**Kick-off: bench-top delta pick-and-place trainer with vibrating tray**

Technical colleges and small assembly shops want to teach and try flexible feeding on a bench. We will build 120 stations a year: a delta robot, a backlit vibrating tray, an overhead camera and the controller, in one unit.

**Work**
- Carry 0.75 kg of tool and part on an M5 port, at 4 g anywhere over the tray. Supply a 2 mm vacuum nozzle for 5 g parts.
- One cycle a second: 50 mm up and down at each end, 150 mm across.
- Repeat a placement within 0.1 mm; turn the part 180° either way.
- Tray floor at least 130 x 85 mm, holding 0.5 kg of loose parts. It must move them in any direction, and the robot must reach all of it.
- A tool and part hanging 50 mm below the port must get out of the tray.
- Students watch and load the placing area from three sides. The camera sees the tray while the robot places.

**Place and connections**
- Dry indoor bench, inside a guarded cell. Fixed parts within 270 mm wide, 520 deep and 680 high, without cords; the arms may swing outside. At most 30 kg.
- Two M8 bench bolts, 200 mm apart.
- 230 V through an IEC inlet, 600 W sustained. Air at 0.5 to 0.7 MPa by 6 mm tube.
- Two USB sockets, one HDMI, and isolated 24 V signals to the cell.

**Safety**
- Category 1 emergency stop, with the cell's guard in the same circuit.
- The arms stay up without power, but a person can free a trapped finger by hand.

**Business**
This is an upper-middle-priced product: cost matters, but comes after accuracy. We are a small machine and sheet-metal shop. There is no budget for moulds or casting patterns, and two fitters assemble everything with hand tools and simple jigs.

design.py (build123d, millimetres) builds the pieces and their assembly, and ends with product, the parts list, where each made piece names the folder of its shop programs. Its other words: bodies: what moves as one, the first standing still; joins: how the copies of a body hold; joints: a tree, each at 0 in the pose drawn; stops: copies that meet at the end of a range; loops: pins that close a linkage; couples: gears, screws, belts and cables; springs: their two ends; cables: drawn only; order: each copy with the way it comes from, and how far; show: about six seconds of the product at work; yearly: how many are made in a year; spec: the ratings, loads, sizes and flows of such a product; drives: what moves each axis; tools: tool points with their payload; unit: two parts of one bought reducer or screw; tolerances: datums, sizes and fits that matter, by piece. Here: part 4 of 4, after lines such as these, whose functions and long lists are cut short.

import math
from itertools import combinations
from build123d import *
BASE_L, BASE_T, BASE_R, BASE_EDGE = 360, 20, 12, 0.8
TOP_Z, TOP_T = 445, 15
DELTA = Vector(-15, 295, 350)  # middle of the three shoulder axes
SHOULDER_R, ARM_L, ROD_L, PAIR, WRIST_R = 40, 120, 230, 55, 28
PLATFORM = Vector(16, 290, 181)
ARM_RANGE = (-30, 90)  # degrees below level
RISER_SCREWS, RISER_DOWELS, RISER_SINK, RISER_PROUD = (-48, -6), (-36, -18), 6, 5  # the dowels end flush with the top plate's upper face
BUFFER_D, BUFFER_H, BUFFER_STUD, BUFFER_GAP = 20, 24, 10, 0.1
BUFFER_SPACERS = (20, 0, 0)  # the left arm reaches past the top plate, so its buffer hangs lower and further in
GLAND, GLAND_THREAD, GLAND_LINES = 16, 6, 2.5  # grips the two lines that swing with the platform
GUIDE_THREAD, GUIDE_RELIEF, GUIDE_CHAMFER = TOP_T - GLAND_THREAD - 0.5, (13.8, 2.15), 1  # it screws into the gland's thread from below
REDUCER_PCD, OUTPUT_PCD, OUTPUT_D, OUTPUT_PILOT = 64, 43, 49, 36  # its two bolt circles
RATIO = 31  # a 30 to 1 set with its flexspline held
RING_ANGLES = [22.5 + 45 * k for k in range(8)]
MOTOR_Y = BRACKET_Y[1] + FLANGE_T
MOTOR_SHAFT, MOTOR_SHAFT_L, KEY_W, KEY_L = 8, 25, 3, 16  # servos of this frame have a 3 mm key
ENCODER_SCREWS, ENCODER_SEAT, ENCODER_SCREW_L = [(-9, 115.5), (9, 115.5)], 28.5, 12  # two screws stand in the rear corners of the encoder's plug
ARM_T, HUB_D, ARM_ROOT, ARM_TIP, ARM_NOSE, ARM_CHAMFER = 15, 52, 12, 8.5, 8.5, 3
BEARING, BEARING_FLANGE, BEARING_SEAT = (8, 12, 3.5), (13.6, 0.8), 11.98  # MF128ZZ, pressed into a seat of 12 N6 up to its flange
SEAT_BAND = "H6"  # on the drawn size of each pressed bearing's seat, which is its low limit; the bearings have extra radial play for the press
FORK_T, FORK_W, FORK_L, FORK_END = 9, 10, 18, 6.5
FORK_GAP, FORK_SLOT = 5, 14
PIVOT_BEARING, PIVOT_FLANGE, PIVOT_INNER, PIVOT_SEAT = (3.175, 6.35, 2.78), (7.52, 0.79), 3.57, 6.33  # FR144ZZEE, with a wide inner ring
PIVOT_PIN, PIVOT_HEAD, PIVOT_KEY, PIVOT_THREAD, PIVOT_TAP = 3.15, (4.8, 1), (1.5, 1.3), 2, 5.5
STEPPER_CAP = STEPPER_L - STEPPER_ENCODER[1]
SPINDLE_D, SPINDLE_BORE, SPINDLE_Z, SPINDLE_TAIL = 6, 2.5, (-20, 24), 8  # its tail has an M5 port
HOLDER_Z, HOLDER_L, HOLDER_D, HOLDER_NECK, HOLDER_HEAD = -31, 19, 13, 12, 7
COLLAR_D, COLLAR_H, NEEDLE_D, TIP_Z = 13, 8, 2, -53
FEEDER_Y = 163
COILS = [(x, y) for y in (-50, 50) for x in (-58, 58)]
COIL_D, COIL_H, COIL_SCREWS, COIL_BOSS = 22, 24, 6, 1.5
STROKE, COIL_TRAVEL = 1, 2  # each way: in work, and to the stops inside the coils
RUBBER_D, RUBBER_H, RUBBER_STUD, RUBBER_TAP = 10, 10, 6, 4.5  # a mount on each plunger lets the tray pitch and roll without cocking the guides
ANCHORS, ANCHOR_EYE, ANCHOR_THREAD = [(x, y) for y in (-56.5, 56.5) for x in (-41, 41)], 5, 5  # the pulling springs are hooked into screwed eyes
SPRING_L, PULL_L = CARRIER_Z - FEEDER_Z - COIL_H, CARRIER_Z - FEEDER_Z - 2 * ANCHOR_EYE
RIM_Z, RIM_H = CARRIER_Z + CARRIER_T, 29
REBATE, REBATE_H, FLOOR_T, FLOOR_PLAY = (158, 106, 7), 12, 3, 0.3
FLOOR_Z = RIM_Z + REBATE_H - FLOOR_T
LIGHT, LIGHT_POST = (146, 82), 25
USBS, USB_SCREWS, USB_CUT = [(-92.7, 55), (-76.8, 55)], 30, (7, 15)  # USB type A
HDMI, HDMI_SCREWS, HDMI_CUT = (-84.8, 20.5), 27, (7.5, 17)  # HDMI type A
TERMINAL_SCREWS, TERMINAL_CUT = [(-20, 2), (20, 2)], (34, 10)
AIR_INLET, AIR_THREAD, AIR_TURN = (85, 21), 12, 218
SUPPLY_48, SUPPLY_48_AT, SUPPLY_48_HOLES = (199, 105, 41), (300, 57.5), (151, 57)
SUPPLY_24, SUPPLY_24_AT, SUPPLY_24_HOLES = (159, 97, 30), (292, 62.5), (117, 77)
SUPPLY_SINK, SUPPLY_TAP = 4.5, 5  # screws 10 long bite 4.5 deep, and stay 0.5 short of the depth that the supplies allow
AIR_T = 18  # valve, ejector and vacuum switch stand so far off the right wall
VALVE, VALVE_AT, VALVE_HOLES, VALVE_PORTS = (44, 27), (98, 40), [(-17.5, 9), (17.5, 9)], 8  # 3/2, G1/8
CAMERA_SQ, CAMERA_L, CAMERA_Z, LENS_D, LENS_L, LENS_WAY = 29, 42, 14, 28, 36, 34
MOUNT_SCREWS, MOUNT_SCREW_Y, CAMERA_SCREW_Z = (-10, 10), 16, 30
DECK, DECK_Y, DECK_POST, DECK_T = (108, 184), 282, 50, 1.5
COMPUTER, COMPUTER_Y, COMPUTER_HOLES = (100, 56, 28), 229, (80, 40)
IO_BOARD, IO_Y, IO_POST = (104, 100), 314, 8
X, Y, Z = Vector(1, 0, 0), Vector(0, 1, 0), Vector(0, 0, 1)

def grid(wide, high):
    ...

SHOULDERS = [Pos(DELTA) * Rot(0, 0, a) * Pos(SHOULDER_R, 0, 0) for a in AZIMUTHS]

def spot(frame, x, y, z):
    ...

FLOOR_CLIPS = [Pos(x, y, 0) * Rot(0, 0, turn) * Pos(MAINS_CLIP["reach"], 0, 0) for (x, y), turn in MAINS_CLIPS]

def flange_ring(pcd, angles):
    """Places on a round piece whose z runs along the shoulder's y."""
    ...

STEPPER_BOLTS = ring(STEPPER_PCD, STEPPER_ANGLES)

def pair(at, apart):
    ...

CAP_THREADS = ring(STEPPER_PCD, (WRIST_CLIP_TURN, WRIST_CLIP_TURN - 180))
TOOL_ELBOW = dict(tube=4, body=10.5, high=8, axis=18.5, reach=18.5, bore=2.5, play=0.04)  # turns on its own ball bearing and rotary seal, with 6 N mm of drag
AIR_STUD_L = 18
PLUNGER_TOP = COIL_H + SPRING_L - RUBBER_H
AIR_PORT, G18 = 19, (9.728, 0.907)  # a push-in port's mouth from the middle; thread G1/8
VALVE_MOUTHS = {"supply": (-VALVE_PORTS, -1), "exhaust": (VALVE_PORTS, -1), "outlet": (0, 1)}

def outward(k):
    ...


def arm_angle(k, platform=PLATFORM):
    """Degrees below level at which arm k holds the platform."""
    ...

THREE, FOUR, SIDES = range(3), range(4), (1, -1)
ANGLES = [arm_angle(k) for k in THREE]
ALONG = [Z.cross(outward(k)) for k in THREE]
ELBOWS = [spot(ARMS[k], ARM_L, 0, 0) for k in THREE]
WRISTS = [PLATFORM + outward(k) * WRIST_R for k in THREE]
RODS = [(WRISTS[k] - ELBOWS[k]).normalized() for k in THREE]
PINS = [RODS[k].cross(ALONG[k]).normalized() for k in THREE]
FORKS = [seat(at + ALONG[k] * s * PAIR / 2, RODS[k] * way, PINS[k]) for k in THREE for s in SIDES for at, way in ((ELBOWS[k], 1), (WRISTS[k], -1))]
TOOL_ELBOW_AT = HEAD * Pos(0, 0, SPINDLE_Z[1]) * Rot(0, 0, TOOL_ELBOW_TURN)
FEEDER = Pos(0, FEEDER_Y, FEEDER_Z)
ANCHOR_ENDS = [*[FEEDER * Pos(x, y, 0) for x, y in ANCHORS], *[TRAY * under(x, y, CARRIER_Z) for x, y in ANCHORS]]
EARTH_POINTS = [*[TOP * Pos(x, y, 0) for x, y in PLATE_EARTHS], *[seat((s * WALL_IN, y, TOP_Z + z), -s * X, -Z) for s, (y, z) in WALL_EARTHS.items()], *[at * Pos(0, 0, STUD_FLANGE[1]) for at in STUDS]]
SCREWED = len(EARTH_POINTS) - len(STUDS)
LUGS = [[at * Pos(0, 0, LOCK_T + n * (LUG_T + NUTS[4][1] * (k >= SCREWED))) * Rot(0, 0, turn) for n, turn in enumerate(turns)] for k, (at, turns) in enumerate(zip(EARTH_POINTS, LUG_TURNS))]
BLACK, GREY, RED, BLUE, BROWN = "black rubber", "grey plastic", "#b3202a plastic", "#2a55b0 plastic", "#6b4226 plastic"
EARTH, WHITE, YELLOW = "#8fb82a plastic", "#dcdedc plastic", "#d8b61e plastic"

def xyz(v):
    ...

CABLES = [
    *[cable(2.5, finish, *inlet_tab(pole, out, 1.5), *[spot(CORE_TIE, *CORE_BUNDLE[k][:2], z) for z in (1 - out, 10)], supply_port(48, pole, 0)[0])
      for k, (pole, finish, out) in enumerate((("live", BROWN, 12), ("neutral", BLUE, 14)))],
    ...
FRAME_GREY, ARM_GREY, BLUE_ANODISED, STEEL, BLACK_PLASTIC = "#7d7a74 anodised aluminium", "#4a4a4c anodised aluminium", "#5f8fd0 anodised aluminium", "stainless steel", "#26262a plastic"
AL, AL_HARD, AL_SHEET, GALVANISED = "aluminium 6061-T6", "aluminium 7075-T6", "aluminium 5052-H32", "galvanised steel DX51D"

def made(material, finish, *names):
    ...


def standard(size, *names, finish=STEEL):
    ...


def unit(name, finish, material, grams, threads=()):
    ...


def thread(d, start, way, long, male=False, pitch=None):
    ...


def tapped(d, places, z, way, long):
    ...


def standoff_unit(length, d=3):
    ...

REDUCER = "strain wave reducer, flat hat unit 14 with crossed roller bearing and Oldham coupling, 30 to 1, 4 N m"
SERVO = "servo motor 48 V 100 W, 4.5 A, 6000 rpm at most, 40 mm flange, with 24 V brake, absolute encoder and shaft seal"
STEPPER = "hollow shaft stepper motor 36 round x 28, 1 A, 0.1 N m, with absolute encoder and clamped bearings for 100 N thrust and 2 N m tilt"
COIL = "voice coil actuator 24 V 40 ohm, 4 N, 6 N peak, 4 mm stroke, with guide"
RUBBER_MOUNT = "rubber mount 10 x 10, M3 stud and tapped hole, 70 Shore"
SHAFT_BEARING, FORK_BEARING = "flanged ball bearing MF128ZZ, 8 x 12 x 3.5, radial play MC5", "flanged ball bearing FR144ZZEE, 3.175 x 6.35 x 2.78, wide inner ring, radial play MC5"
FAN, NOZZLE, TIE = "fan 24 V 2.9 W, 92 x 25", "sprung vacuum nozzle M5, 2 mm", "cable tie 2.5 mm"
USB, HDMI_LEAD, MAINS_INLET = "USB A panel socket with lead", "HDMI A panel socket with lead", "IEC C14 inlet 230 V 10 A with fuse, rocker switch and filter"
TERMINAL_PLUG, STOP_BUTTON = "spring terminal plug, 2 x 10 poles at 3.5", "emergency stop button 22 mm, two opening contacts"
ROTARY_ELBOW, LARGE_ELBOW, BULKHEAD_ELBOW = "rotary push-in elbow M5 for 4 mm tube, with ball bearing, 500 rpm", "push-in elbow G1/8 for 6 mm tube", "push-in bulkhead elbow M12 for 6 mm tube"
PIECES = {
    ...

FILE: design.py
    **made(AL_SHEET, FRAME_GREY, "Feeder front", "Feeder back"),
    **made(AL, "aluminium", "Motor flange"),
    **made(AL_HARD, ARM_GREY, "Upper arm"),
    **made(AL_HARD, BLUE_ANODISED, "Cross shaft", "Fork", "Platform"),
    **made(AL, "#1e1e20 anodised aluminium", "Tray carrier"),
    **made("brass C360", "brass", "Nozzle holder"),
    **made("stainless steel 304", STEEL, "Cable cover"),
    **made("stainless steel 303", STEEL, "Pivot screw"),
    **made("foam", "#d0d2d2 foam", "Floor gasket"),
    **made("acetal (POM)", "white plastic", "Tray rim"),
    **made("acetal (POM)", BLACK_PLASTIC, "Cable guide"),
    **made("acrylic", "#e2e8e6 plastic", "Tray floor"),
    **made("spring steel", "zinc steel", "Tray spring"),
    **made("spring steel", "blackened steel", "Pull spring"),
    **made("steel DC01", "#35b5dd paint", "Hood", "Hood back", "Lid"),
    **made(GALVANISED, "zinc steel", "Deck", "Camera mount"),
    **made("FR4", "green plastic", "IO board"),
    **made("FR4", "white plastic", "Light board"),

    **standard("ISO4762 M8x12", "Fixture screw"),
    **standard("ISO4762 M6x35", "Foot screw"),
    **standard("ISO4762 M6x20", "Top screw"),
    **standard("ISO4762 M5x35", "Sill screw"),
    **standard("ISO4762 M5x20", "Bracket screw", "Feeder bolt"),
    **standard("ISO4762 M4x40", "Fan screw"),
    **standard("ISO4762 M4x25", "Wall screw"),
    **standard("ISO4762 M4x12", "Cheek screw"),
    **standard("ISO4762 M4x10", "Motor screw", "Unit screw", "Drive supply screw", "Clip screw"),
    **standard("ISO4762 M4x8", "Earth screw", "Mount screw"),
    **standard("ISO4762 M3x30", "Rim screw", finish="blackened steel"),
    **standard("ISO4762 M3x25", "Air unit screw"),
    **standard("ISO4762 M3x18", "Flange screw"),
    **standard("ISO4762 M3x16", "Arm screw", finish="blackened steel"),
    **standard("ISO4762 M3x10", "Coil screw", "Carrier screw", "Logic supply screw"),
    **standard(f"ISO4762 M2x{ENCODER_SCREW_L}", "Plug screw"),
    **standard("ISO7380 M3x8", "Panel screw"),
    **standard("ISO7380 M3x6", "Cable cover screw", "End screw"),
    **standard("ISO7380 M2.5x6", "Nozzle motor screw", "Wrist clip screw", "Header screw"),
    **standard("ISO7380 M2.5x10", "Strip screw"),
    **standard("ISO7045 M3x8", "Hood screw", "Lid screw"),
    **standard("ISO7045 M3x6", "Socket screw", "Light screw", "Camera screw", "Deck screw", "Computer screw", "Board screw"),
    **standard("ISO10642 M3x8", "Inlet screw"),
    **standard("ISO4026 M3x6", "Rim plug"),
    **standard("ISO4026 M3x4", "Holder set screw"),
    **standard("ISO10511 M4", "Fan nut"),
    **standard("ISO4032 M4", "Earth nut"),
    **standard("ISO4032 M3", "Board nut"),
    **standard("ISO7089 M4", "Clip washer"),
    **standard("ISO2338 5x30", "Foot dowel"),
    **standard("ISO2338 5x16", "Top dowel", "Feeder dowel"),
    **standard("ISO2338 4x20", "Bracket dowel"),
    **standard("ISO2338 4x16", "Wall dowel"),
    **standard("ISO2338 3x8", "Arm dowel"),
    **standard("ORING 54x1.5", "Flange seal", finish=BLACK),
    **standard("ORING 33x1.5", "Motor seal", "Hub seal", finish=BLACK),
    **standard("ORING 2x1", "Holder seal", finish=BLACK),

    "Reducer housing": unit(REDUCER, "steel", "steel", 190),
    "Reducer output": unit(REDUCER, "steel", "steel", 115, tapped(3, flange_ring(OUTPUT_PCD, RING_ANGLES), ARM_T / 2, Z, 6)),
    "Wave generator": unit(REDUCER, "steel", "steel", 40),
    "Servo motor": unit(SERVO, "#2b2b30 paint", "aluminium", 575, [thread(2, (x, -ENCODER_SEAT, y - MOTOR_Y), Y, ENCODER_SCREW_L + 1) for x, y in ENCODER_SCREWS]),
    "Servo shaft": unit(SERVO, "steel", "steel", 22, [thread(3, (0, 0, -MOTOR_SHAFT_L), Z, 7)]),
    "Shaft key": unit("parallel key DIN 6885 A 3 x 3 x 16", "steel", "steel", 1),
    "End washer": unit("large washer ISO7093 M3.5, 11 x 0.8", "zinc steel", "steel", 0.5),
    "Bearing outer": unit(SHAFT_BEARING, "steel", "steel", 0.7),
    "Bearing inner": unit(SHAFT_BEARING, "steel", "steel", 0.5),
    "Shaft ring": unit("bearing spacer ring 8 x 9.5 x 2", "blackened steel", "steel", 0.3),
    "Pivot outer": unit(FORK_BEARING, "steel", "steel", 0.25),
    "Pivot inner": unit(FORK_BEARING, "steel", "steel", 0.15),
    "Wave washer": {**unit("wave spring washer 6.5 x 8.5 x 0.15, three waves, 0.7 free, 10 N at 0.45", "steel", "spring steel", 0.03), "flexible": True},
    "Clamp screw": unit("ultra-low head socket screw M2x5", STEEL, "stainless steel 304", 0.15, [thread(PIVOT_THREAD, (0, 0, 0), -Z, 5, True)]),
    "Arm buffer": unit("domed rubber buffer 20 x 24, M6 stud, 70 Shore", BLACK, "rubber", 12, [thread(6, (0, 0, 0), -Z, BUFFER_STUD, True)]),
    "Buffer spacer": standoff_unit(BUFFER_SPACERS[0], 6),
    "Rod": unit("carbon fibre tube 6 x 4, cut to 193.5", BLACK_PLASTIC, "carbon fibre", 4.7),
    **{name: unit(TIE, BLACK_PLASTIC, "PA6", 0.2) for name in ("Upper tie", "Lower tie", "Loop tie", "Filter tie", "Core tie")},
    "Nozzle motor": unit(STEPPER, "#2b2b30 paint", "steel", 82, tapped(2.5, STEPPER_BOLTS, 0, Z, 4) + tapped(2.5, CAP_THREADS, STEPPER_CAP, -Z, 5.5)),
    "Motor plug": unit(STEPPER, "white plastic", "plastic", 0.8),
    "Wrist clip": unit("P-clip for a 4 mm cable, nylon, M2.5", BLACK_PLASTIC, "PA6", 0.15),
    "Hollow shaft": unit(STEPPER, "steel", "steel", 32, [thread(5, (0, 0, SPINDLE_Z[1]), -Z, 5)]),
    "Tool stud": unit(ROTARY_ELBOW, "nickel", "brass", 4, [thread(5, (0, 0, 0), -Z, 4, True)]),
    "Tool elbow": unit(ROTARY_ELBOW, WHITE, "plastic", 2),
    "Nozzle collar": unit(NOZZLE, "#1fa070 plastic", "plastic", 1.2, [thread(5, (0, 0, 0), Z, 4, True)]),
    "Nozzle tip": unit(NOZZLE, BLACK_PLASTIC, "steel", 0.4),
    "Vacuum filter": unit("in-line vacuum filter for 4 mm tube", "#dedbd0 plastic", "plastic", 7),

    "Voice coil": unit(COIL, "steel", "steel", 48, tapped(3, [(s * COIL_SCREWS, 0) for s in SIDES], 0, Z, 5.5)),
    "Coil plunger": unit(COIL, "aluminium", "aluminium", 9, [thread(3, (0, 0, PLUNGER_TOP), -Z, RUBBER_STUD + 1)]),
    "Coil mount": unit(RUBBER_MOUNT, BLACK, "rubber", 1.5, [thread(3, (0, 0, 0), -Z, RUBBER_STUD, True)]),
    "Mount plate": unit(RUBBER_MOUNT, "zinc steel", "steel", 1, [thread(3, (0, 0, 0), -Z, RUBBER_TAP)]),
    "Spring anchor": unit("spring anchor M3 x 5, with eye", "blackened steel", "steel", 0.7, [thread(3, (0, 0, 0), -Z, ANCHOR_THREAD, True)]),
    "Feeder plug": unit("in-line plug and socket, 2 x 5 poles at 2, 3 A, keyed and latched", "white plastic", "plastic", 2),
    "Terminal strip": unit("screw terminal strip, 8 ways at 8 mm, for 2.5 mm2", "white plastic", "plastic", 18),
    "Grommet": unit("rubber grommet for a 12 mm hole, 12 x 8, 1.5 mm panel", BLACK, "rubber", 0.8),
    "Gland": unit("brass cable gland M16 x 1.5, with an insert for two lines of 4 mm", "nickel", "brass", 20, [thread(GLAND, (0, 0, 0), -Z, GLAND_THREAD, True)]),
    "Mains clip": unit("P-clip for a 6 mm cable, nylon, M4", BLACK_PLASTIC, "PA6", 0.65),
    "Light standoff": standoff_unit(LIGHT_POST),
    "Deck standoff": standoff_unit(DECK_POST),
    "Board standoff": standoff_unit(IO_POST),
    "Toothed washer": unit("toothed lock washer DIN 6798 A 4.3", "zinc steel", "steel", 0.15),
    "Earth lug": unit("ring terminal M4, 1.5 mm2", "tin", "copper", 0.7),
    "Earth stud": unit("weld stud M4 x 12, ISO 13918 PT, steel 4.8, copper plated", "copper", "mild steel S235", 1, [thread(4, (0, 0, 2), Z, 10, True)]),

    "Servo drive": unit("servo drive 48 V 5 A, 15 A peak, with bus, two-channel safe torque off, quick-stop and brake release inputs, brake output and braking chopper", "#303236 paint", "aluminium", 290),
    "Safety relay": unit("safety relay 24 V, two channels, monitored reset, two instant contacts and three delayed by 0.3 s, 6 A, screw mounted", "#e0b81c plastic", "plastic", 160),
    "Drive supply": unit("enclosed power supply 230 V to 48 V 336 W, 1170 W for 5 s, with terminal cover", "aluminium", "aluminium", 900, tapped(4, grid(*SUPPLY_48_HOLES), 0, Z, SUPPLY_TAP)),
    "Logic supply": unit("enclosed power supply 230 V to 24 V 150 W, with terminal cover", "aluminium", "aluminium", 480, tapped(3, grid(*SUPPLY_24_HOLES), 0, Z, SUPPLY_TAP)),
    "Computer": unit("fanless embedded computer 24 V 25 W", "#303236 paint", "aluminium", 260, tapped(3, grid(*COMPUTER_HOLES), 0, Z, 6)),
    "Camera": unit("industrial camera 5 MP, 29 mm, C-mount, USB", "#303236 paint", "aluminium", 70,
                   [thread(25.4, (0, 0, 0), Z, 5, pitch=0.794), *[thread(3, (x, CAMERA_SQ / 2, CAMERA_SCREW_Z - CAMERA_Z), -Y, 5) for x in MOUNT_SCREWS]]),
    "Lens": unit("C-mount lens 12 mm", BLACK_PLASTIC, "aluminium", 55, [thread(25.4, (0, 0, 0), Z, 4, True, 0.794)]),
    "Valve": unit("pneumatic solenoid valve 3/2, G1/8, 24 V DC 3 W, closed at rest", "aluminium", "aluminium", 110,
                  [thread(G18[0], (x, side * VALVE[1] / 2, AIR_T / 2), -side * Y, 8, pitch=G18[1]) for x, side in VALVE_MOUTHS.values()]),
    "Valve stud": unit(LARGE_ELBOW, "nickel", "brass", 8, [thread(G18[0], (0, 0, 0), -Z, 6, True, G18[1])]),
    "Valve elbow": unit(LARGE_ELBOW, BLACK_PLASTIC, "plastic", 4),
    "Silencer": unit("flat sintered silencer G1/8", "brass", "brass", 5, [thread(G18[0], (0, 0, 0), -Z, 6, True, G18[1])]),
    "Ejector": unit("vacuum ejector 0.7 mm with silencer", BLACK_PLASTIC, "plastic", 20),
    "Vacuum switch": unit("vacuum switch 24 V, PNP, in-line for 4 mm tube, with display", "#c9cbcc plastic", "plastic", 25),

    "Fan frame": unit(FAN, "#34343c plastic", "PBT-GF30", 65),

    "Fan rotor": unit(FAN, "#34343c plastic", "PBT-GF30", 30),
    "Fan guard": unit("wire fan guard 92", "chrome", "steel", 20),
    "USB socket": unit(USB, BLACK_PLASTIC, "plastic", 9, tapped(3, pair((0, 0), USB_SCREWS), 0, -Z, 6)),
    "USB shell": unit(USB, "nickel", "steel", 1.5),
    "HDMI socket": unit(HDMI_LEAD, BLACK_PLASTIC, "plastic", 10, tapped(3, pair((0, 0), HDMI_SCREWS), 0, -Z, 6)),
    "HDMI shell": unit(HDMI_LEAD, "#4a3c3c paint", "steel", 1.5),
    "Terminal header": unit("flanged terminal header, 2 x 10 poles at 3.5, with lead", BLACK_PLASTIC, "plastic", 9, tapped(2.5, TERMINAL_SCREWS, 0, -Z, 5.5)),
    "Terminal plug": unit(TERMINAL_PLUG, BLACK_PLASTIC, "plastic", 12),
    "Terminal levers": unit(TERMINAL_PLUG, "#d9803a plastic", "plastic", 0.3),
    "Air inlet stud": unit(BULKHEAD_ELBOW, "nickel", "brass", 22, [thread(AIR_THREAD, (0, 0, 0), -Z, AIR_STUD_L, True, 1)]),
    "Air inlet elbow": unit(BULKHEAD_ELBOW, WHITE, "plastic", 4),
    "Air inlet nut": unit("bulkhead nut M12 x 1", "nickel", "brass", 4, [thread(AIR_THREAD, (0, 0, 0), Z, 4, pitch=1)]),
    "Mains inlet": unit(MAINS_INLET, BLACK_PLASTIC, "plastic", 85),
    "Mains rocker": unit(MAINS_INLET, RED, "plastic", 2),
    "Stop button": unit(STOP_BUTTON, "#e0b81c plastic", "plastic", 10, [thread(22, (0, 0, 0), -Z, 13, True, 1.5)]),
    "Stop head": unit(STOP_BUTTON, RED, "plastic", 12),
    "Stop nut": unit("panel nut M22 x 1.5", BLACK_PLASTIC, "plastic", 4, [thread(22, (0, 0, 0), Z, 6, pitch=1.5)]),
    "Stop contacts": unit(STOP_BUTTON, BLACK_PLASTIC, "plastic", 28),
    "Reset button": unit("panel push button 16 mm, momentary, flush, 3 A", STEEL, "stainless steel 304", 16, [thread(16, (0, 0, 0), -Z, 15, True, 1)]),
    "Release button": unit("panel push button 16 mm, momentary, flush, two changeover poles, 3 A", STEEL, "stainless steel 304", 16, [thread(16, (0, 0, 0), -Z, 15, True, 1)]),
    **{name: unit("panel nut M16 x 1", "nickel", "brass", 2.4, [thread(16, (0, 0, 0), Z, 3, pitch=1)]) for name in ("Reset nut", "Release nut")},
}
PIECES["Top plate"]["threads"] = [thread(GLAND, (DELTA.X, DELTA.Y, 0), -Z, TOP_T)]
PIECES["Cable guide"]["threads"] = [thread(GLAND, (0, 0, GUIDE_RELIEF[1]), Z, GUIDE_THREAD - GUIDE_RELIEF[1], True)]

PRESSED_SEATS = {"Upper arm": (BEARING_SEAT, [X * ARM_L]), "Platform": (BEARING_SEAT, [outward(k) * WRIST_R for k in THREE]), "Fork": (PIVOT_SEAT, [X * (FORK_GAP + FORK_T) / 4])}
TOLERANCES = {name: {"features": [{"at": xyz(at), "d": d, "size": SEAT_BAND} for at in places]} for name, (d, places) in PRESSED_SEATS.items()}


# ================================================================ bodies, joints and order of assembly
def some(name, count, k=0):
    """The kth set of so many copies."""
    return [f"{name}-{k * count + n + 1}" for n in range(count)]


def one(name, k=0):
    return f"{name}-{k + 1}"


def put(copies, way=Z, travel=40, **more):
    return {"put": [copies] if isinstance(copies, str) else copies, "from": xyz(way), "travel": travel, **more}


def aside(name, first, *steps):
    return {"group": name, "steps": [{"put": [first] if isinstance(first, str) else first}, *steps]}


def bearing_pair(j):
    return some("Bearing outer", 2, j)


def shaft_forks(j):
    return [j // 2 * 4 + j % 2 + n for n in (0, 2)]


def shaft_body(j):
    return [one("Cross shaft", j), one("Shaft ring", j), *some("Bearing inner", 2, j), *[copy for f in shaft_forks(j) for copy in (*some("Pivot inner", 2, f), one("Pivot screw", f), one("Clamp screw", f))]]


def shaft_steps(j):
    """Each bearing is pressed in by its outer ring; cross shaft j then slips through both, wet with retaining compound, and takes its ring."""
    axis = ALONG[j // 2]
    return [*[put([one("Bearing outer", 2 * j + n), one("Bearing inner", 2 * j + n)], axis * s, 10) for n, s in enumerate(SIDES)], put(one("Cross shaft", j), axis, 45), put(one("Shaft ring", j), -axis, 26)]


def shoulder_steps(k):
    t = ALONG[k]
    return [aside(f"shoulder {k + 1}", one("Shoulder bracket", k),
                  put([one(name, k) for name in ("Reducer housing", "Reducer output", "Wave generator")], t, 25),
                  aside(f"flange {k + 1}", one("Motor flange", k), put(one("Flange seal", k), -t, 10)), put(f"@flange {k + 1}", t, 15),
                  put(some("Flange screw", 8, k), t, 22), put(one("Motor seal", k), t, 10),
                  aside(f"motor {k + 1}", [one("Servo motor", k), one("Servo shaft", k)], put(one("Shaft key", k), outward(k), 20), put(some("Plug screw", 2, k), Z, 18)), put(f"@motor {k + 1}", t, 32),
                  put(some("Motor screw", 2, k), t, 100), put(one("End washer", k), -t, 10), put(one("End screw", k), -t, 12),
                  aside(f"arm {k + 1}", one("Upper arm", k), put(one("Arm dowel", k), t, 10), put(one("Hub seal", k), t, 10), *shaft_steps(2 * k)),
                  put(f"@arm {k + 1}", -t, 50), put(some("Arm screw", 8, k), -t, 22)),
            {"put": [f"@shoulder {k + 1}"], "path": [xyz(-Z * (RISER_PROUD + 1)), xyz(outward(k) * 180)]}, put(some("Bracket screw", 2, k), Z, 30)]


def pivot_bearing(f, n):
    return put([one("Pivot outer", 2 * f + n), one("Pivot inner", 2 * f + n)], PINS[f // 4] * SIDES[n], 8)


def fork_steps(f, way):
    """While its bearing is pressed in, the thick ear lies on an anvil blade in the slot."""
    return [aside(f"fork {f + 1}", one("Fork", f), pivot_bearing(f, 0)), put(f"@fork {f + 1}", way, 15)]


def pivot_steps(f):
    """The second bearing goes on over its washer, before the clamp screw, and its outer ring cures where the washer holds it."""
    axis = PINS[f // 4]
    return [put(one("Pivot screw", f), axis, 14), put(one("Wave washer", f), -axis, 8), pivot_bearing(f, 1), put(one("Clamp screw", f), -axis, 8)]


def rod_steps(r, ends=(0, 1)):
    """The forks are bonded in the jig; the round eyes of the shafts then lead in between their ears."""
    k, s = r // 2, SIDES[r % 2]
    return [aside(f"rod {r + 1}", one("Rod", r), *fork_steps(2 * r, -RODS[k]), *fork_steps(2 * r + 1, RODS[k])),
            put(f"@rod {r + 1}", ALONG[k] * s, 14), *[step for end in ends for step in pivot_steps(2 * r + end)]]


def earth_steps(k):
    first, way = sum(map(len, LUGS[:k])), spot(EARTH_POINTS[k], 0, 0, 1) - EARTH_POINTS[k].position
    lugs = [first + n for n in range(len(LUGS[k]))]
    if k < SCREWED:
        copies = [one("Toothed washer", k), *[one("Earth lug", n) for n in lugs], one("Earth screw", k)]
    else:
        screwed = sum(map(len, LUGS[:SCREWED]))
        copies = [one("Earth stud", k - SCREWED), one("Toothed washer", k), *[copy for n in lugs for copy in (one("Earth lug", n), one("Earth nut", n - screwed))]]
    return [put(copy, way, 14) for copy in copies]


def clip_steps(ks, way):
    return [put([one(name, k) for k in ks], way, 14) for name in ("Mains clip", "Clip washer", "Clip screw")]


FEEDER_STEPS = aside(
    "feeder", "Feeder base-1", put(some("Feeder cheek", 2)), put(some("Cheek screw", 4), -Z, 20),
    *[put([one("Voice coil", k), one("Coil plunger", k)]) for k in FOUR], put(some("Coil screw", 8), -Z, 20),
    put("Terminal strip-1", Z, 45), put(some("Strip screw", 2), Z, 45), put(some("Light standoff", 4), Z, 50), put("Light board-1"), put(some("Light screw", 4)),
    *[put([one("Coil mount", k), one("Mount plate", k)]) for k in FOUR], put(some("Tray spring", 4)), put(some("Spring anchor", 4), Z, 45), put(some("Pull spring", 4)),
    aside("carrier", "Tray carrier-1", put(some("Spring anchor", 4, 1), -Z, 10)), put("@carrier"), put(some("Carrier screw", 4)), put("Floor gasket-1"), put("Tray floor-1"), put("Tray rim-1"), put(some("Rim screw", 4)),
    put(some("Rim plug", 2), -Y, 10), put(some("Rim plug", 2, 1), Y, 10),
    put("Feeder front-1", -Y, 15), put(some("Panel screw", 4), -Y, 20), put("Grommet-1", -Y, 15), put("Feeder back-1", Y, 15), put(some("Panel screw", 4, 1), Y, 20))
HEAD_STEPS = aside(
    "head", "Platform-1", *[step for k in THREE for step in shaft_steps(2 * k + 1)],
    put(["Nozzle motor-1", "Hollow shaft-1", "Motor plug-1"]), put(some("Nozzle motor screw", 4), -Z, 25), put("Wrist clip-1", Z, 15), put("Wrist clip screw-1", Z, 15),
    put(["Tool stud-1", "Tool elbow-1"], Z, 10),
    aside("nozzle", "Nozzle holder-1", put("Holder seal-1", Z, 14), put(["Nozzle collar-1", "Nozzle tip-1"], -Z, 10)), put("@nozzle", -Z, 14), put("Holder set screw-1", Y, 45))
DECK_STEPS = aside(
    "deck", "Deck-1", put("Computer-1", Z, 10), put(some("Computer screw", 4), -Z, 12),
    put(some("Board standoff", 4), Z, 45), put(some("Board nut", 4), -Z, 12), put("IO board-1"), put(some("Board screw", 4)))
HOOD_STEPS = aside(
    "hood", "Hood-1", *earth_steps(5),
    *[put([one("USB socket", k), one("USB shell", k)], Y, 10) for k in range(2)], put(["HDMI socket-1", "HDMI shell-1"], Y, 10), put(some("Socket screw", 6), -Y, 12),
    put("Terminal header-1", Y, 10), put(some("Header screw", 2), -Y, 12), put(["Terminal plug-1", *some("Terminal levers", 2)], -Y, 15),
    put(["Air inlet stud-1", "Air inlet elbow-1"], -Y, 25), put("Air inlet nut-1", Y, 20))
BACK_STEPS = aside(
    "hood back", "Hood back-1", *earth_steps(6), put("Release button-1", Y, 40), put("Release nut-1", -Y, 35),
    put("Reset button-1", (Y + Z).normalized(), 40), put("Reset nut-1", -(Y + Z).normalized(), 35),
    put(["Stop button-1", "Stop head-1"], (Y + Z).normalized(), 20), put("Stop nut-1", -(Y + Z).normalized(), 15), put("Stop contacts-1", -(Y + Z).normalized(), 10))
LID_STEPS = aside(
    "lid", "Lid-1", *earth_steps(7),
    *[step for k in range(2) for step in (put([one("Fan frame", k), one("Fan rotor", k)]), put(one("Fan guard", 2 * k)), put(some("Fan screw", 4, k), Z, 45), put(one("Fan guard", 2 * k + 1), -Z, 20))],
    put(some("Fan nut", 8), -Z, 15))
# Threadlocker goes on every screw of the shoulders, forks, platform, feeder and supplies; the fans have lock nuts, the earth points toothed washers.
# The near panel goes on from the front, straight onto the air tube, and every lead is plugged in from above before the lid is laid on.
# Service: the lid lifts off by six screws, and each supply comes out by four. A rod comes off by its two pivots, the nozzle with a spanner on its holder,
# the feeder by four bolts and its plug under the cable cover. A shoulder is let down 6 from its two bracket screws, under the deck, and drawn out along its arm.
ORDER = [
    {"put": ["Base plate-1"]}, put(some("Fixture screw", 2)), put(some("Feeder dowel", 2) + some("Foot dowel", 4)), FEEDER_STEPS, put("@feeder"), put(some("Feeder bolt", 4), Z, 100),
    put(some("Foot bar", 2), Z, 90), put(["Left post-1", "Right post-1"], Z, 80), put(some("Foot screw", 2), -Z),
    *[{"put": [one("Sill screw", k)], "path": [[0, 0, 40], [30 * s, 0, 0]]} for k, s in enumerate((-1, 1))],
    aside("delta", "Top plate-1", put(some("Top dowel", 4), -Z, 20), put(some("Bracket dowel", 6) + some("Wall dowel", 2), Z, 25), put("Cable guide-1", -Z, 10),
          *[step for k in THREE for step in shoulder_steps(k)],
          put("Buffer spacer-1", -Z, 14), put(some("Arm buffer", 3), -Z, 12)),
    put("@delta", Z, 140), put(some("Top screw", 6)),
    *rod_steps(0, [0]), HEAD_STEPS, put("@head", RODS[0], 14), *pivot_steps(1), *[step for r in range(1, 6) for step in rod_steps(r)],
    *clip_steps(range(len(FLOOR_CLIPS)), Z),
    aside("camera", "Camera mount-1", put("Camera-1", -Y, 10), put(some("Camera screw", 2), Y, 30), put("Lens-1", -Z, 10)), put("@camera"), put(some("Mount screw", 2), Z, 70),
    put([*some("Servo drive", 3), "Safety relay-1"], Z, 90), put(some("Unit screw", 8), Z, 100), *[step for k in THREE for step in earth_steps(k)], put("Gland-1"),
    put(some("Deck standoff", 4), Z, 90), DECK_STEPS, put("@deck"), put(some("Deck screw", 4), Z, 45),
    aside("left wall", "Left wall-1", put("Drive supply-1", X, 10), put(some("Drive supply screw", 4), -X, 15), *earth_steps(3),
          put(["Mains inlet-1", "Mains rocker-1"], -X, 60), put(some("Inlet screw", 2), -X, 15)), put("@left wall", Z, 130),
    aside("right wall", "Right wall-1", put(["Logic supply-1", "Ejector-1", "Vacuum switch-1"], -X, 10), put(some("Logic supply screw", 4), X, 15),
          aside("valve", "Valve-1", put("Silencer-1", -Z, 10), *[put([one("Valve stud", k), one("Valve elbow", k)], way, 10) for k, way in enumerate((-Z, Z))]),
          put("@valve", -X, 10), put(some("Air unit screw", 6), -X, 30), *earth_steps(4)),
    put("@right wall", Z, 130), put(some("Wall screw", 6), -Z, 30), *clip_steps([len(FLOOR_CLIPS)], -X),
    put("Vacuum filter-1", Y, 60), {"put": ["Upper tie-1", "Lower tie-1", "Loop tie-1", "Core tie-1", *some("Filter tie", 2)], "in_place": "tied"},
    put("Feeder plug-1", -X, 20), put("Cable cover-1", -X, 6), put(some("Cable cover screw", 5), -X, 10),
    HOOD_STEPS, put("@hood", -Y, 45), put(some("Hood screw", 4), -Y, 15), BACK_STEPS, put("@hood back", Y, 65), put(some("Hood screw", 4, 1), Y, 15),
    LID_STEPS, put("@lid", Z, 25), put(some("Lid screw", 6), Z, 45),
]

BODIES = {"frame": ["Base plate-1"],
          **{f"rotor {k + 1}": [one(name, k) for name in ("Servo shaft", "Shaft key", "Wave generator", "End washer", "End screw")] for k in THREE},
          **{f"arm {k + 1}": [one("Upper arm", k), one("Reducer output", k), one("Arm dowel", k), one("Hub seal", k), *some("Arm screw", 8, k), *bearing_pair(2 * k)] for k in THREE},
          **{f"elbow shaft {k + 1}": shaft_body(2 * k) for k in THREE},
          **{f"rod {r + 1}": [one("Rod", r), *some("Fork", 2, r), *some("Pivot outer", 4, r), *some("Wave washer", 2, r)] for r in range(6)},
          **{f"wrist shaft {k + 1}": shaft_body(2 * k + 1) for k in THREE},
          "platform": ["Platform-1", "Nozzle motor-1", "Motor plug-1", "Wrist clip-1", "Wrist clip screw-1", *some("Nozzle motor screw", 4), "Tool elbow-1", *[copy for k in THREE for copy in bearing_pair(2 * k + 1)]],
          "spindle": ["Hollow shaft-1", "Tool stud-1", "Nozzle holder-1", "Holder seal-1", "Holder set screw-1", "Nozzle collar-1", "Nozzle tip-1"],
          **{f"plunger {k + 1}": [one("Coil plunger", k), one("Coil mount", k)] for k in FOUR},
          "tray": ["Tray carrier-1", "Floor gasket-1", "Tray floor-1", "Tray rim-1", *some("Mount plate", 4), *some("Spring anchor", 4, 1), *some("Carrier screw", 4), *some("Rim screw", 4), *some("Rim plug", 4)]}
# The filter and its ties hang in the free loop of tube and cable, which is 257 long from the guide's mouth to the upper tie, for a span of 203 at most.
# The lower tie goes round the cable alone, in its service loop, and closes the braided sleeve that it wears there.
BODIES["rod 1"] += ["Upper tie-1", "Lower tie-1", "Loop tie-1", "Vacuum filter-1", *some("Filter tie", 2)]

JOINS = [*[[copy, "Base plate-1", "press"] for copy in some("Foot dowel", 4) + some("Feeder dowel", 2)],
         *[[copy, "Top plate-1", "press"] for copy in some("Top dowel", 4) + some("Bracket dowel", 6) + some("Wall dowel", 2)],
         *[[one("Arm dowel", k), one("Upper arm", k), "press"] for k in THREE],
         *[[copy, "Platform-1" if j % 2 else one("Upper arm", j // 2), "press"] for j in range(6) for copy in bearing_pair(j)],
         *[[copy, one("Cross shaft", j), "glue"] for j in range(6) for copy in (*some("Bearing inner", 2, j), one("Shaft ring", j))],
         *[[copy, one("Fork", f), join] for f in range(12) for copy, join in zip(some("Pivot outer", 2, f), ("press", "glue"))],
         *[[copy, one("Rod", r), "glue"] for r in range(6) for copy in some("Fork", 2, r)],
         ["Upper tie-1", "Rod-1", "tie"], *[[copy, "Vacuum filter-1", "tie"] for copy in some("Filter tie", 2)],
         *[[one("Earth stud", k), sheet, "weld"] for k, sheet in enumerate(("Hood-1", "Hood back-1", "Lid-1"))],
         *[[one(f"{port} socket", k), one(f"{port} shell", k), "press"] for port, k in (("USB", 0), ("USB", 1), ("HDMI", 0))],  # the socket's maker moulds it over the shell
         *[[one(f"{name} elbow", k), one(f"{name} stud", k), "press"]  # each elbow is captive on its stud, and swivels against the friction of two O-rings
           for name, k in (("Air inlet", 0), ("Valve", 0), ("Valve", 1))],
         ["Terminal plug-1", "Terminal header-1", "press"]]  # it is plugged in, and held by its twenty contacts


def hinge(name, on, moves, at, axis, **more):
    return {"name": name, "type": "hinge", "on": on, "moves": moves, "at": list(at), "axis": list(axis), **more}


def pin(first, second, at, axis):
    return {"between": [first, second], "at": list(at), "axis": list(axis)}


# Each coil slides in its own guide, and the tray rides on their four rubber mounts: in step they make it bounce, out of step it pitches or rolls, and walks the parts along.
RUBBERS = [xyz(spot(FEEDER, x, y, PLUNGER_TOP + RUBBER_H / 2)) for x, y in COILS]
JOINTS = [*[hinge(f"shoulder {k + 1}", "frame", f"arm {k + 1}", SHOULDERS[k].position, ALONG[k], range=[round(end - ANGLES[k], 1) for end in ARM_RANGE]) for k in THREE],
          *[hinge(f"rotor {k + 1}", "frame", f"rotor {k + 1}", spot(SHOULDERS[k], 0, MOTOR_Y, 0), ALONG[k]) for k in THREE],
          *[hinge(f"elbow {k + 1}", f"arm {k + 1}", f"elbow shaft {k + 1}", ELBOWS[k], ALONG[k]) for k in THREE],
          *[hinge(f"upper fork {r + 1}", f"elbow shaft {r // 2 + 1}", f"rod {r + 1}", FORKS[2 * r].position, PINS[r // 2]) for r in range(6)],
          *[hinge(f"lower fork {2 * k + 1}", f"rod {2 * k + 1}", f"wrist shaft {k + 1}", FORKS[4 * k + 1].position, PINS[k]) for k in THREE],
          hinge("wrist 1", "wrist shaft 1", "platform", WRISTS[0], ALONG[0]),
          hinge("nozzle", "platform", "spindle", PLATFORM, Z, range=[-180, 180]),
          *[{"name": f"coil {k + 1}", "type": "slide", "on": "frame", "moves": f"plunger {k + 1}", "at": xyz(spot(FEEDER, *COILS[k], COIL_H)), "axis": xyz(Z), "range": [-COIL_TRAVEL, COIL_TRAVEL]} for k in FOUR],
          {"name": "rock", "type": "ball", "on": "plunger 1", "moves": "tray", "at": RUBBERS[0], "axis": xyz(Z), "range": [-2.4, 2.4]}]
LOOPS = [*[pin(f"rod {2 * k + 2}", f"wrist shaft {k + 1}", FORKS[4 * k + 3].position, PINS[k]) for k in THREE],
         *[pin(f"wrist shaft {k + 1}", "platform", WRISTS[k] + ALONG[k] * s * ARM_T / 2, ALONG[k]) for k in (1, 2) for s in SIDES],  # one at each bearing
         *[{**pin(f"plunger {k + 1}", "tray", RUBBERS[k], Z), "type": "ball"} for k in FOUR[1:]]]


def move_to(x, y, tip, seconds, **more):
    return {"move": {**{f"shoulder {k + 1}": round(arm_angle(k, Vector(x, y, tip - TIP_Z)) - ANGLES[k], 2) for k in THREE}, **more}, "seconds": seconds}


def shake(*corners):
    return {"move": {f"coil {k + 1}": STROKE * corner for k, corner in enumerate(corners)}, "seconds": 0.12}


PICK, HALFWAY, PLACE, PART_Z, SAFE_Z = (20, FEEDER_Y + 10), (-10, 249), (-40, 325), FLOOR_Z + FLOOR_T + 3, RIM_Z + RIM_H + 10

product = {
    "name": "Delta picking station with vibrating tray",
    "yearly": 120,
    "pieces": PIECES,
    "tolerances": TOLERANCES,
    "bodies": BODIES,
    "joins": JOINS,
    "joints": JOINTS,
    "loops": LOOPS,
    "couples": [{"follows": f"rotor {k + 1}", "drive": f"shoulder {k + 1}", "ratio": RATIO, "between": [one("Wave generator", k), one("Reducer output", k)], "unit": True} for k in THREE],
    "stops": [*[{"joint": f"shoulder {k + 1}", "at": round(ARM_RANGE[0] - ANGLES[k], 1), "between": [one("Upper arm", k), one("Arm buffer", k)]} for k in THREE],
              *[{"joint": f"coil {k + 1}", "at": s * COIL_TRAVEL, "between": [one("Coil plunger", k), one("Voice coil", k)]} for k in FOUR for s in SIDES]],
    "springs": [{"copy": one("Tray spring", k), "from": ["frame", xyz(spot(FEEDER, x, y, COIL_H))], "to": ["tray", xyz(spot(FEEDER, x, y, COIL_H + SPRING_L))]} for k, (x, y) in enumerate(COILS)]
               + [{"copy": one("Pull spring", k), "from": ["frame", xyz(spot(ANCHOR_ENDS[k], 0, 0, ANCHOR_EYE))], "to": ["tray", xyz(spot(ANCHOR_ENDS[k + 4], 0, 0, ANCHOR_EYE))]} for k in FOUR],
    "drives": [*[{"joint": f"shoulder {k + 1}", "by": [one("Servo motor", k), one("Servo shaft", k)], "rated": 4, "peak": 9, "speed": 1160, "brake": True} for k in THREE],
               {"joint": "nozzle", "by": ["Nozzle motor-1", "Hollow shaft-1"], "rated": 0.06, "peak": 0.1, "speed": 1800},
               *[{"joint": f"coil {k + 1}", "by": [one("Voice coil", k), one("Coil plunger", k)], "rated": 4, "peak": 6, "speed": 300} for k in FOUR]],
    # The payload is the robot's, at the M5 tool port, for the user's cup or gripper. The 2 mm nozzle holds 0.38 N: 5 g at full speed, 10 g at 1.5 g.
    "tools": [{"on": "Nozzle holder-1", "at": xyz(PLATFORM + Z * HOLDER_Z), "payload_kg": 0.75}, {"on": "Nozzle tip-1", "at": xyz(PLATFORM + Z * TIP_Z), "payload_kg": 0.005}],
    "cables": CABLES,
    "order": ORDER,
    "show": [*[shake(s, -s, s, -s) for s in SIDES], *[shake(s, s, -s, -s) for s in SIDES], *[shake(s, s, s, s) for s in (*SIDES, 0)],
             move_to(*PICK, SAFE_Z, 0.9), move_to(*PICK, PART_Z, 0.5), move_to(*PICK, SAFE_Z, 0.5),
             {**move_to(*HALFWAY, SAFE_Z, 0.5, nozzle=90), "steady": True}, {**move_to(*PLACE, SAFE_Z, 0.5, nozzle=180), "steady": True},
             move_to(*PLACE, BASE_T + 10, 0.7), move_to(*PLACE, SAFE_Z, 0.7),
             move_to(PLATFORM.X, PLATFORM.Y, PLATFORM.Z + TIP_Z, 0.8, nozzle=0)],
    "spec": {"grams": 26000,
             "volts": 230, "watts": 600,
             "loads": [{"on": "Platform-1", "newtons": 38, "way": [0, 0, -1]},  # head and payload at 4 g
                       {"on": "Nozzle holder-1", "newtons": 37, "way": [0, 0, -1]}, {"on": "Nozzle holder-1", "newtons": 29, "way": [1, 0, 0]},  # the payload, lifted and swung at 4 g
                       *[{"joint": f"shoulder {k + 1}", "newton_metres": 9} for k in THREE]],  # peak torque
             "flows": [{"of": "air", "bar": 0.9, "bore": 1.2, "in": xyz(PLATFORM + Z * (TIP_Z + 2)), "out": xyz(spot(TOOL_ELBOW_AT, TOOL_ELBOW["reach"] - 2, 0, TOOL_ELBOW["axis"]))}]},
}
